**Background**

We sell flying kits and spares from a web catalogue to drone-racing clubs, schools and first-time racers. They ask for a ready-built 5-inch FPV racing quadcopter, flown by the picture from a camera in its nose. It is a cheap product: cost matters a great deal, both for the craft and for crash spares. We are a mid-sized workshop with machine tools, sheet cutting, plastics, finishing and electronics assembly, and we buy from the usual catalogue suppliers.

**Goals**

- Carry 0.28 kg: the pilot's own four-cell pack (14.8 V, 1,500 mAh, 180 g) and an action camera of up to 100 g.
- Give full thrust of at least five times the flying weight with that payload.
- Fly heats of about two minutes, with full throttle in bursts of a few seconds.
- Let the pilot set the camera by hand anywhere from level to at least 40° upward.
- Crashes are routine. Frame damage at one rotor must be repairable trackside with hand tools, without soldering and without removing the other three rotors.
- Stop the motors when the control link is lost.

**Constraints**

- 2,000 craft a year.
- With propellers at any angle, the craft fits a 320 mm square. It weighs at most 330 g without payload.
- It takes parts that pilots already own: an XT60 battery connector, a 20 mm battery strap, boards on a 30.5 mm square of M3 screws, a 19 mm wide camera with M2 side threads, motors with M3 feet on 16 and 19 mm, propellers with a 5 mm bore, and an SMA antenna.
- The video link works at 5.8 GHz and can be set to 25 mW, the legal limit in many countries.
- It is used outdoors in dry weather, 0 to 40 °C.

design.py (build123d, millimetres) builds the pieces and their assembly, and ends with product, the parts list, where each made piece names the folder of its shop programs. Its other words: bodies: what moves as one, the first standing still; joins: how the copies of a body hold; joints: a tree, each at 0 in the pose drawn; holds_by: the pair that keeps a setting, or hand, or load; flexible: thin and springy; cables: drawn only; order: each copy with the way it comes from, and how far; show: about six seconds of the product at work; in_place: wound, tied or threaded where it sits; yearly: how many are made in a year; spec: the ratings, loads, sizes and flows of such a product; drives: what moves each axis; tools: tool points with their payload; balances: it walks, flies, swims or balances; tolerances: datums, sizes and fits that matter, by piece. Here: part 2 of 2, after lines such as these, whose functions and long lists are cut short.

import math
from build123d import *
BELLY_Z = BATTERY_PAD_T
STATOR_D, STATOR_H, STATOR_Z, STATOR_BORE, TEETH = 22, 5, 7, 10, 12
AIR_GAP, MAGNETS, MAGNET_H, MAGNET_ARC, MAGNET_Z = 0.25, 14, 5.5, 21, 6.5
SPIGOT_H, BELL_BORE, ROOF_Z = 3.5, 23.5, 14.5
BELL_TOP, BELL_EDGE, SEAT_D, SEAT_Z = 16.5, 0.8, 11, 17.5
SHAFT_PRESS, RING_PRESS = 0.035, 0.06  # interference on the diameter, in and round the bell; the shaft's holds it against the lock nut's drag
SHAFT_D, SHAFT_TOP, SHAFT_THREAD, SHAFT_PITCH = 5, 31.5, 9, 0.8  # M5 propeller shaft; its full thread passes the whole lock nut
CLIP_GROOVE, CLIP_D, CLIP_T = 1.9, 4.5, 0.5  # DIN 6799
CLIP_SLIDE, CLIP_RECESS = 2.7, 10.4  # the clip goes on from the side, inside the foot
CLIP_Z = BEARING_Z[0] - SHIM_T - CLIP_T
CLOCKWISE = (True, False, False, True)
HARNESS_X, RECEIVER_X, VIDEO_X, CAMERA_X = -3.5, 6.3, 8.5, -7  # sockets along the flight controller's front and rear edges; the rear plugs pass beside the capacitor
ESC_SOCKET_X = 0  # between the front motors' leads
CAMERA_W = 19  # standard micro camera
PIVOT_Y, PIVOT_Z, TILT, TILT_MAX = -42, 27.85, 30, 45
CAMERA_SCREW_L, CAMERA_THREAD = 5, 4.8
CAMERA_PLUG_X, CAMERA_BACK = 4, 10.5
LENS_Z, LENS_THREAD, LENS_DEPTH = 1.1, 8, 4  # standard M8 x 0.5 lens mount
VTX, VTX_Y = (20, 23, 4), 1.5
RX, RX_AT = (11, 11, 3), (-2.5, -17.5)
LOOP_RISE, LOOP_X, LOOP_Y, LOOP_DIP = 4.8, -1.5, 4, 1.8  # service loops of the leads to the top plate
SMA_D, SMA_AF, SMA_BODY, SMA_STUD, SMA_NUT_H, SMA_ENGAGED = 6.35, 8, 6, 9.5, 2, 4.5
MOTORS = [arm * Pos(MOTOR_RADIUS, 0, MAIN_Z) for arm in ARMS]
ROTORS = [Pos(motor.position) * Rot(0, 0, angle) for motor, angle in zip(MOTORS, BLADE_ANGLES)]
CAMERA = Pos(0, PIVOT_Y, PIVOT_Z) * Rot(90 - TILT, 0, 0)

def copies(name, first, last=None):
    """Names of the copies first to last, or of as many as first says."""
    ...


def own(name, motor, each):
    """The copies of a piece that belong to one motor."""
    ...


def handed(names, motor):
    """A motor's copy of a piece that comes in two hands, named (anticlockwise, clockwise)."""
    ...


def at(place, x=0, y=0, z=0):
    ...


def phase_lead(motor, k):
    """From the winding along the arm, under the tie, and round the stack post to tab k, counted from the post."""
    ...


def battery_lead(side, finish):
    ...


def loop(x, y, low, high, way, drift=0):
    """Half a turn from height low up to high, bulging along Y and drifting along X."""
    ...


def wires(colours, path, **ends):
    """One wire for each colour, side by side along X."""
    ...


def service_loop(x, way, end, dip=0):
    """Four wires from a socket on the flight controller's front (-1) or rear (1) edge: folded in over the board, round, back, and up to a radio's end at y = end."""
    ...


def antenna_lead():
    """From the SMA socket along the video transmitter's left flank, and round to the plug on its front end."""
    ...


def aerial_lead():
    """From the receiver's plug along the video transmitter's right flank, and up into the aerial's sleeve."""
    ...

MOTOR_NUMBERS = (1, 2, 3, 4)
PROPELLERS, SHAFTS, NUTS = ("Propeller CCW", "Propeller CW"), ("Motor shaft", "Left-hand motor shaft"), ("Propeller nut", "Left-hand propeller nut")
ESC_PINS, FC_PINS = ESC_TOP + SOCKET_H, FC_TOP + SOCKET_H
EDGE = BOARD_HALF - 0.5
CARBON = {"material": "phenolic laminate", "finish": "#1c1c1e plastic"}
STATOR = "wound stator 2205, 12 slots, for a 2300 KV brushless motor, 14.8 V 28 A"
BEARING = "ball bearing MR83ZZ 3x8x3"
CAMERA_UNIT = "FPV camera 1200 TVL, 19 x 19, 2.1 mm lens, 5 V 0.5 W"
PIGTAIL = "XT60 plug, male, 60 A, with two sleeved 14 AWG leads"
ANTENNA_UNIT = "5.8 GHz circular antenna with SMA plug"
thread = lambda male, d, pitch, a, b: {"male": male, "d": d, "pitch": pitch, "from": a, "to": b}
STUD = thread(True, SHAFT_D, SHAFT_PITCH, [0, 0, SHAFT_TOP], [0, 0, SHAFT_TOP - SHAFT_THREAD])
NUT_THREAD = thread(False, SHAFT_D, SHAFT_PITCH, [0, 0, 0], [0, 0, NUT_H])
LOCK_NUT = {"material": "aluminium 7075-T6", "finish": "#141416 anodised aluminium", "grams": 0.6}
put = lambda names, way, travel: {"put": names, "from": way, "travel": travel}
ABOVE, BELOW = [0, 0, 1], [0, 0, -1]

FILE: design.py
def motor_steps(m):
    outers, inners = own("Bearing outer ring", m, 2), own("Bearing inner ring", m, 2)
    open_side = list(Vector(*at(ROTORS[m - 1], -1)) - ROTORS[m - 1].position)
    return [
        # The flux ring is pressed on with retaining compound, and the finished rotor is balanced to G6.3 with a dab of putty; neither is drawn
        {"group": f"rotor {m}", "steps": [{"put": [f"Bell-{m}"]}, put([handed(SHAFTS, m)], BELOW, 25), put([f"Flux ring-{m}"], BELOW, 20),
                                          put(own("Magnet", m, MAGNETS), BELOW, 20)]},
        # No press loads the balls: a tubular anvil through the empty lower seat backs the upper inner ring as the rotor goes in.
        # The lower bearing follows under a sleeve that bears on both its rings, with the base held by its rim and the shaft's tip on the anvil
        {"group": f"motor {m}", "steps": [{"put": [f"Motor base-{m}"]}, put([outers[1], inners[1]], ABOVE, 10),
                                          put([f"Stator core-{m}", f"Stator winding-{m}"], ABOVE, 12), put([f"@rotor {m}"], ABOVE, 20),
                                          put([outers[0], inners[0]], BELOW, 10), put([f"Shim-{m}"], BELOW, 6),
                                          {"put": [f"Shaft clip-{m}"], "path": [[CLIP_SLIDE * v for v in open_side], [0, 0, -6]]}]},
        put([f"@motor {m}"], ABOVE, 20), put(own("Motor screw", m, 4), BELOW, 12)]


product = {
    "name": "5-inch FPV racing quadcopter",
    "yearly": 2000,
    "pieces": {
        "Arm": {"folder": "arm", **CARBON},
        "Belly plate": {"folder": "belly_plate", **CARBON},
        "Main plate": {"folder": "main_plate", **CARBON},
        "Top plate": {"folder": "top_plate", **CARBON},
        "Camera plate": {"folder": "camera_plate", **CARBON},
        "Standoff": {"folder": "standoff", "material": "aluminium 6061-T6", "finish": "#57514b anodised aluminium"},
        "Motor base": {"folder": "motor_base", "material": "aluminium 6061-T6", "finish": "#b0142a anodised aluminium"},
        "Bell": {"folder": "bell", "material": "aluminium 7075-T6", "finish": "#141416 anodised aluminium"},
        "Flux ring": {"folder": "flux_ring", "material": "structural steel S355", "finish": "black paint"},
        "Motor shaft": {"folder": "motor_shaft", "material": "stainless steel 420", "finish": "stainless steel", "threads": [STUD]},
        "Left-hand motor shaft": {"folder": "motor_shaft_left", "material": "stainless steel 420", "finish": "stainless steel", "threads": [{**STUD, "left": True}]},
        # The propellers' red is translucent
        "Propeller CW": {"folder": "propeller_cw", "material": "PC", "finish": "#ff3445 plastic"},
        "Propeller CCW": {"folder": "propeller_ccw", "material": "PC", "finish": "#ff3445 plastic"},
        "Speed controller": {"folder": "speed_controller", "material": "FR4", "finish": "black plastic"},
        "Flight controller": {"folder": "flight_controller", "material": "FR4", "finish": "black plastic"},
        "Stator core": {"bought": STATOR, "material": "electrical steel M270-35A", "finish": "#3d5a48 paint", "grams": 5.5},
        "Stator winding": {"bought": STATOR, "material": "copper", "finish": "copper", "grams": 4},
        "Magnet": {"bought": "arc magnet N52H, 5.5 x 4.4 x 1.4", "material": "neodymium", "finish": "nickel", "grams": 0.25},
        "Bearing outer ring": {"bought": BEARING, "material": "bearing steel 100Cr6", "finish": "steel", "grams": 0.45},
        "Bearing inner ring": {"bought": BEARING, "material": "bearing steel 100Cr6", "finish": "steel", "grams": 0.15},
        "Shim": {"bought": "shim washer 3 x 4.4 x 0.2", "material": "brass C260", "finish": "brass"},
        "Shaft clip": {"bought": "DIN6799 1.9"},
        "Propeller nut": {"bought": "flanged nylon-insert lock nut M5", **LOCK_NUT, "threads": [NUT_THREAD]},
        "Left-hand propeller nut": {"bought": "flanged nylon-insert lock nut M5, left-hand thread", **LOCK_NUT, "threads": [{**NUT_THREAD, "left": True}]},
        # Screws that run into metal take medium thread lock; the joins leave it out
        "Arm screw": {"bought": "ISO7380 M3x10", "finish": "stainless steel"},
        "Stack screw": {"bought": "ISO7380 M3x30 fully threaded", "finish": "blackened steel"},
        "Standoff screw": {"bought": "ISO7380 M3x8", "finish": "stainless steel"},
        "Top screw": {"bought": "ISO7380 M3x8", "finish": "blackened steel"},
        "Motor screw": {"bought": "ISO7380 M3x8", "finish": "blackened steel"},
        "Camera screw": {"bought": "ISO7045 M2x5", "finish": "blackened steel"},
        "Press nut": {"bought": "CLINCH M3"},  # a knurled broaching nut, as laminate needs
        "Stack nut": {"bought": "ISO10511 M3"},
        "Grommet": {"bought": "M3 damping grommet 6 x 8 for a 4 mm hole", "material": "silicone", "finish": "#e6c619 rubber", "grams": 0.17},
        "Cable tie": {"bought": "cable tie 2.5 x 100", "material": "PA6", "finish": "white plastic", "flexible": True, "grams": 0.2},
        "Lead sleeve": {"bought": "heat-shrink sleeve 5 mm", "material": "TPE", "finish": "black rubber", "grams": 0.1},
        "Capacitor": {"bought": "polymer aluminium capacitor 470 uF 25 V, 16 mOhm, 4.6 A ripple, 8 x 12", "finish": "black plastic", "grams": 1.1},
        "Battery plug": {"bought": PIGTAIL, "material": "PA6", "finish": "#f0bc32 plastic", "grams": 3.5},
        "Plus sleeve": {"bought": PIGTAIL, "material": "TPE", "finish": "#d9453a rubber", "grams": 0.1},
        "Minus sleeve": {"bought": PIGTAIL, "material": "TPE", "finish": "black rubber", "grams": 0.1},
        "Camera": {"bought": CAMERA_UNIT, "finish": "black plastic", "grams": 4,
                   "threads": [*[thread(False, 2, 0.4, [side * CAMERA_W / 2, 0, 0], [side * (CAMERA_W / 2 - CAMERA_THREAD), 0, 0]) for side in (-1, 1)],
                               thread(False, LENS_THREAD, 0.5, [0, 0, LENS_Z], [0, 0, LENS_Z - LENS_DEPTH - 1])]},
        "Camera lens": {"bought": CAMERA_UNIT, "finish": "#15151a plastic", "grams": 2,
                        "threads": [thread(True, LENS_THREAD, 0.5, [0, 0, LENS_Z - LENS_DEPTH], [0, 0, LENS_Z])]},
        "Foam tape": {"bought": "double-sided foam tape pad 5 x 9 x 1", "material": "foam", "finish": "black rubber", "grams": 0.03},
        "Battery pad": {"bought": "self-adhesive silicone rubber sheet 3 mm, 60 Shore A", "material": "silicone", "finish": "black rubber", "grams": 8.1},
        "Video transmitter": {"bought": "5.8 GHz video transmitter module, 25 to 300 mW, 5 V 2 W, U.FL, with a JST SH lead", "finish": "black plastic", "grams": 4},
        "Receiver": {"bought": "2.4 GHz ELRS receiver module, 5 V 0.3 W, U.FL, with a JST SH lead", "finish": "black plastic", "grams": 0.6},
        "Receiver aerial": {"bought": "2.4 GHz sleeved whip aerial on a coaxial lead with U.FL plug", "material": "TPE", "finish": "black rubber", "grams": 0.2},
        "Antenna socket": {"bought": "SMA bulkhead socket, right angle, on a coaxial lead with U.FL plug", "material": "brass C360", "finish": "gold", "grams": 3,
                           "threads": [thread(True, SMA_D, 0.706, [0, 0, SMA_STUD], [0, 0, 0])]},
        "Antenna socket washer": {"bought": "SMA lock washer 1/4 in, toothed inside", "material": "phosphor bronze", "finish": "gold", "grams": 0.15},
        "Antenna socket nut": {"bought": "SMA panel nut 1/4-36", "material": "brass C360", "finish": "gold", "grams": 0.4,
                               "threads": [thread(False, SMA_D, 0.706, [0, 0, 0], [0, 0, SMA_NUT_H])]},
        "Antenna plug": {"bought": ANTENNA_UNIT, "material": "brass C360", "finish": "gold", "grams": 2.2,
                         "threads": [thread(False, SMA_D, 0.706, [0, 0, 0], [0, 0, SMA_ENGAGED])]},
        "Antenna stem": {"bought": ANTENNA_UNIT, "finish": "black rubber", "grams": 1.8},
        "Antenna cap": {"bought": ANTENNA_UNIT, "finish": "#d8232e plastic", "grams": 2.5},
    },
    "bodies": {
        "frame": [],
        **{f"rotor {m}": [*[f"{name}-{m}" for name in ("Bell", "Flux ring", "Shim", "Shaft clip")], *[handed(names, m) for names in (SHAFTS, PROPELLERS, NUTS)],
                          *own("Magnet", m, MAGNETS), *own("Bearing inner ring", m, 2)] for m in MOTOR_NUMBERS},
        "camera": ["Camera-1", "Camera lens-1", *copies("Camera screw", 2)],
    },
    "joins": [
        *[[nut, "Main plate-1", "press"] for nut in copies("Press nut", 8)],
        *[[ring, f"Motor base-{m}", "press"] for m in MOTOR_NUMBERS for ring in own("Bearing outer ring", m, 2)],
        # The journal is a push fit in the inner rings, and comes out once its clip is off
        *[[ring, handed(SHAFTS, m), "press"] for m in MOTOR_NUMBERS for ring in own("Bearing inner ring", m, 2)],
        *[[f"Stator core-{m}", f"Motor base-{m}", "glue"] for m in MOTOR_NUMBERS],
        *[[copy, f"Bell-{m}", "press"] for m in MOTOR_NUMBERS for copy in (handed(SHAFTS, m), f"Flux ring-{m}")],
        # Glued to the ring and between the bell's fingers, the magnets also key the two together
        *[[magnet, f"{name}-{m}", "glue"] for m in MOTOR_NUMBERS for magnet in own("Magnet", m, MAGNETS) for name in ("Flux ring", "Bell")],
        *[[f"Cable tie-{m}", f"Arm-{m}", "tie"] for m in MOTOR_NUMBERS],
        ["Capacitor-1", "Speed controller-1", "solder"], ["Capacitor-1", "Speed controller-1", "glue"],  # the can is bedded in silicone
        ["Receiver aerial-1", "Top plate-1", "glue"],
        ["Battery pad-1", "Belly plate-1", "glue"],
        *[[tape, "Top plate-1", "glue"] for tape in copies("Foam tape", 3)],
        *[["Video transmitter-1", tape, "glue"] for tape in copies("Foam tape", 2)], ["Receiver-1", "Foam tape-3", "glue"],
    ],
    "joints": [
        *[{"name": f"motor {m}", "type": "hinge", "on": "frame", "moves": f"rotor {m}", "at": at(MOTORS[m - 1], z=STATOR_Z),
           "axis": BELOW if CLOCKWISE[m - 1] else ABOVE} for m in MOTOR_NUMBERS],
        # The camera is set by hand from level to 45 degrees up. It has no stop, and only its wires keep it from turning all round
        {"name": "camera tilt", "type": "hinge", "on": "frame", "moves": "camera", "at": at(CAMERA), "axis": [-1, 0, 0],
         "holds_by": ["Camera screw-1", "Camera plate-1"]},  # both screws clamp the plates to the camera's bosses, and are slackened to set it
    ],
    # 4.15 mN m an ampere: 15 A steady and 28 A in bursts, at which the propeller turns about 24,000 rpm and pulls 8 N
    "drives": [{"joint": f"motor {m}", "by": [f"Stator core-{m}", f"Flux ring-{m}"], "rated": 0.062, "peak": 0.116, "speed": 150000} for m in MOTOR_NUMBERS],
    "tools": [{"on": "Belly plate-1", "at": [0, 0, BELLY_Z], "payload_kg": 0.28}],  # battery and action camera
    "balances": True,
    # Battery rail: 4S pack, 14.8 V, 60 A steady and 112 A in bursts, by the XT60 plug and two 14 AWG leads to the speed controller.
    # The pack is the pilot's own, strapped under the belly. Racing craft carry no fuse; the flight controller watches the pack's voltage.
    # A polymer capacitor, twelve ceramic ones and an 18 V suppressor diode hold the rail under 22 V when the bridges chop.
    # Motors 1 to 4: a bridge of six 1.8 mOhm N-channel transistors and a bootstrap gate driver each, three 20 AWG leads; the idle phase tells the rotor's angle.
    # Hot, the four bridges lose 4.5 W at 15 A each and 16 W at 28 A.
    # 10 V rail: regulator on the speed controller, 100 mA; it feeds the gate drivers and that board's 3.3 V regulator, 50 mA in all.
    # Flight controller: battery rail, ground and four throttle signals by the harness at the front. All signal leads end in keyed JST SH plugs.
    # No two of its sockets are alike: camera 3 ways, receiver 4, video transmitter 5, spare port 6, harness 8.
    # 5 V rail: step-down converter on the flight controller, 2 A; it feeds camera (3 wires) and video transmitter (4).
    # 4.5 V rail: from the 5 V rail or from USB, through one diode each, 0.2 A; it feeds the receiver (4 wires) and the flight controller's 3.3 V regulator.
    # 3.3 V rails: one regulator on each board, for the processors and the gyro.
    # Stop: the radio's arming switch, loss of the link or a processor's reset turns the bridges off; pulling the plug isolates, with USB in or out.
    "cables": [
        *[phase_lead(m, k) for m in MOTOR_NUMBERS for k in range(3)],
        battery_lead(1, "#e0402f rubber"), battery_lead(-1, "black rubber"),
        *wires(["red", "black", "white", "white", "white", "white"],
               [(ESC_SOCKET_X, -EDGE, ESC_PINS), *loop(ESC_SOCKET_X, -EDGE - 2, ESC_PINS, FC_PINS, -1, HARNESS_X - ESC_SOCKET_X), (HARNESS_X, -EDGE, FC_PINS)]),
        # The radios' leads are about 80 and 75 long: they are plugged in with the top plate lying beside the stack
        *service_loop(RECEIVER_X, -1, RX_AT[1] - RX[1] / 2, LOOP_DIP), *service_loop(VIDEO_X, 1, VTX_Y + VTX[1] / 2),
        *wires(["red", "black", "yellow"],
               [at(CAMERA, CAMERA_PLUG_X - 1, 0, -CAMERA_BACK), (3, -30, 20.95), (3, -27, 22.15), (3, -25.8, 25.55), (2.4, -23, 29.75), (2.4, -17, 30.55), (2.4, -9, 28.95),
                (-2, 0, 28.75), (CAMERA_X + 0.5, 8, 29.15), (CAMERA_X, 14, 31.85), *loop(CAMERA_X, EDGE + 2, FC_PINS, FC_PINS + LOOP_RISE, 1)[::-1], (CAMERA_X, EDGE, FC_PINS)],
               first_body="camera"),
        antenna_lead(), aerial_lead(),
    ],
    "order": [
        {"put": ["Belly plate-1"]}, put(copies("Arm", 4), ABOVE, 10),
        {"group": "deck", "steps": [{"put": ["Main plate-1"]}, put(copies("Press nut", 8), ABOVE, 5)]},
        put(["@deck"], ABOVE, 10), put(copies("Arm screw", 4), BELOW, 14), put(copies("Stack screw", 4), BELOW, 34),
        put(["Battery pad-1"], BELOW, 8),
        put(copies("Standoff screw", 4), BELOW, 16), put(copies("Standoff", 4), ABOVE, 10),
        *[step for m in MOTOR_NUMBERS for step in motor_steps(m)],
        {"put": copies("Lead sleeve", 4), "in_place": "threaded"},
        # The battery leads are soldered and clipped while both faces of the board are free, before the capacitor stands beside them
        {"group": "power board", "steps": [{"put": ["Speed controller-1"]}, put(["Battery plug-1", "Plus sleeve-1", "Minus sleeve-1"], ABOVE, 10),
                                           put(["Capacitor-1"], ABOVE, 8), put(copies("Grommet", 4), BELOW, 8)]},
        put(["@power board"], ABOVE, 32),
        {"put": copies("Cable tie", 4), "in_place": "tied"},
        {"group": "control board", "steps": [{"put": ["Flight controller-1"]}, put(copies("Grommet", 5, 8), BELOW, 8)]},
        put(["@control board"], ABOVE, 25), put(copies("Stack nut", 4), ABOVE, 8),
        {"group": "camera mount", "steps": [{"put": ["Camera-1", "Camera lens-1"]}, put(["Camera plate-1"], [-1, 0, 0], 5), put(["Camera plate-2"], [1, 0, 0], 5),
                                            put(["Camera screw-1"], [-1, 0, 0], 8), put(["Camera screw-2"], [1, 0, 0], 8)]},
        put(["@camera mount"], ABOVE, 36),
        {"group": "roof", "steps": [{"put": ["Top plate-1"]}, put(["Antenna socket-1"], BELOW, 12), put(["Antenna socket washer-1"], ABOVE, 10),
                                    put(["Antenna socket nut-1"], ABOVE, 10), {"put": ["Receiver aerial-1"], "in_place": "threaded"},
                                    put(copies("Foam tape", 3), BELOW, 5), put(["Video transmitter-1", "Receiver-1"], BELOW, 8)]},
        put(["@roof"], ABOVE, 15), put(copies("Top screw", 4), ABOVE, 12), put(["Antenna plug-1", "Antenna stem-1", "Antenna cap-1"], ABOVE, 10),
        put([handed(PROPELLERS, m) for m in MOTOR_NUMBERS], ABOVE, 16), put([handed(NUTS, m) for m in MOTOR_NUMBERS], ABOVE, 10),
    ],
    "show": [
        {"move": {"camera tilt": -TILT}, "seconds": 0.8}, {"move": {"camera tilt": TILT_MAX - TILT}, "seconds": 0.8},
        {"move": {"camera tilt": 0, **{f"motor {m}": 240 for m in MOTOR_NUMBERS}}, "seconds": 1},
        {"move": {f"motor {m}": 2880 for m in MOTOR_NUMBERS}, "seconds": 3.5, "steady": True},
    ],
    # The bell's seat is ground; the clip's groove stays as turned, to DIN 6799
    "tolerances": {shaft: {"features": [{"at": [(SHAFT_D + SHAFT_PRESS) / 2, 0, (ROOF_Z + SEAT_Z) / 2], "size": "h6", "ra": 0.4},
                                        {"at": [CLIP_GROOVE / 2, 0, CLIP_Z + CLIP_T / 2], "size": "h11", "ra": 1.6}]} for shaft in SHAFTS},
    "spec": {"grams": 304, "volts": 14.8, "mates": [["Flight controller-1", "holes 30.5"]],
             "loads": [{"on": f"Motor base-{m}", "newtons": 10, "way": ABOVE, "at": at(MOTORS[m - 1])} for m in MOTOR_NUMBERS]},  # full thrust
}
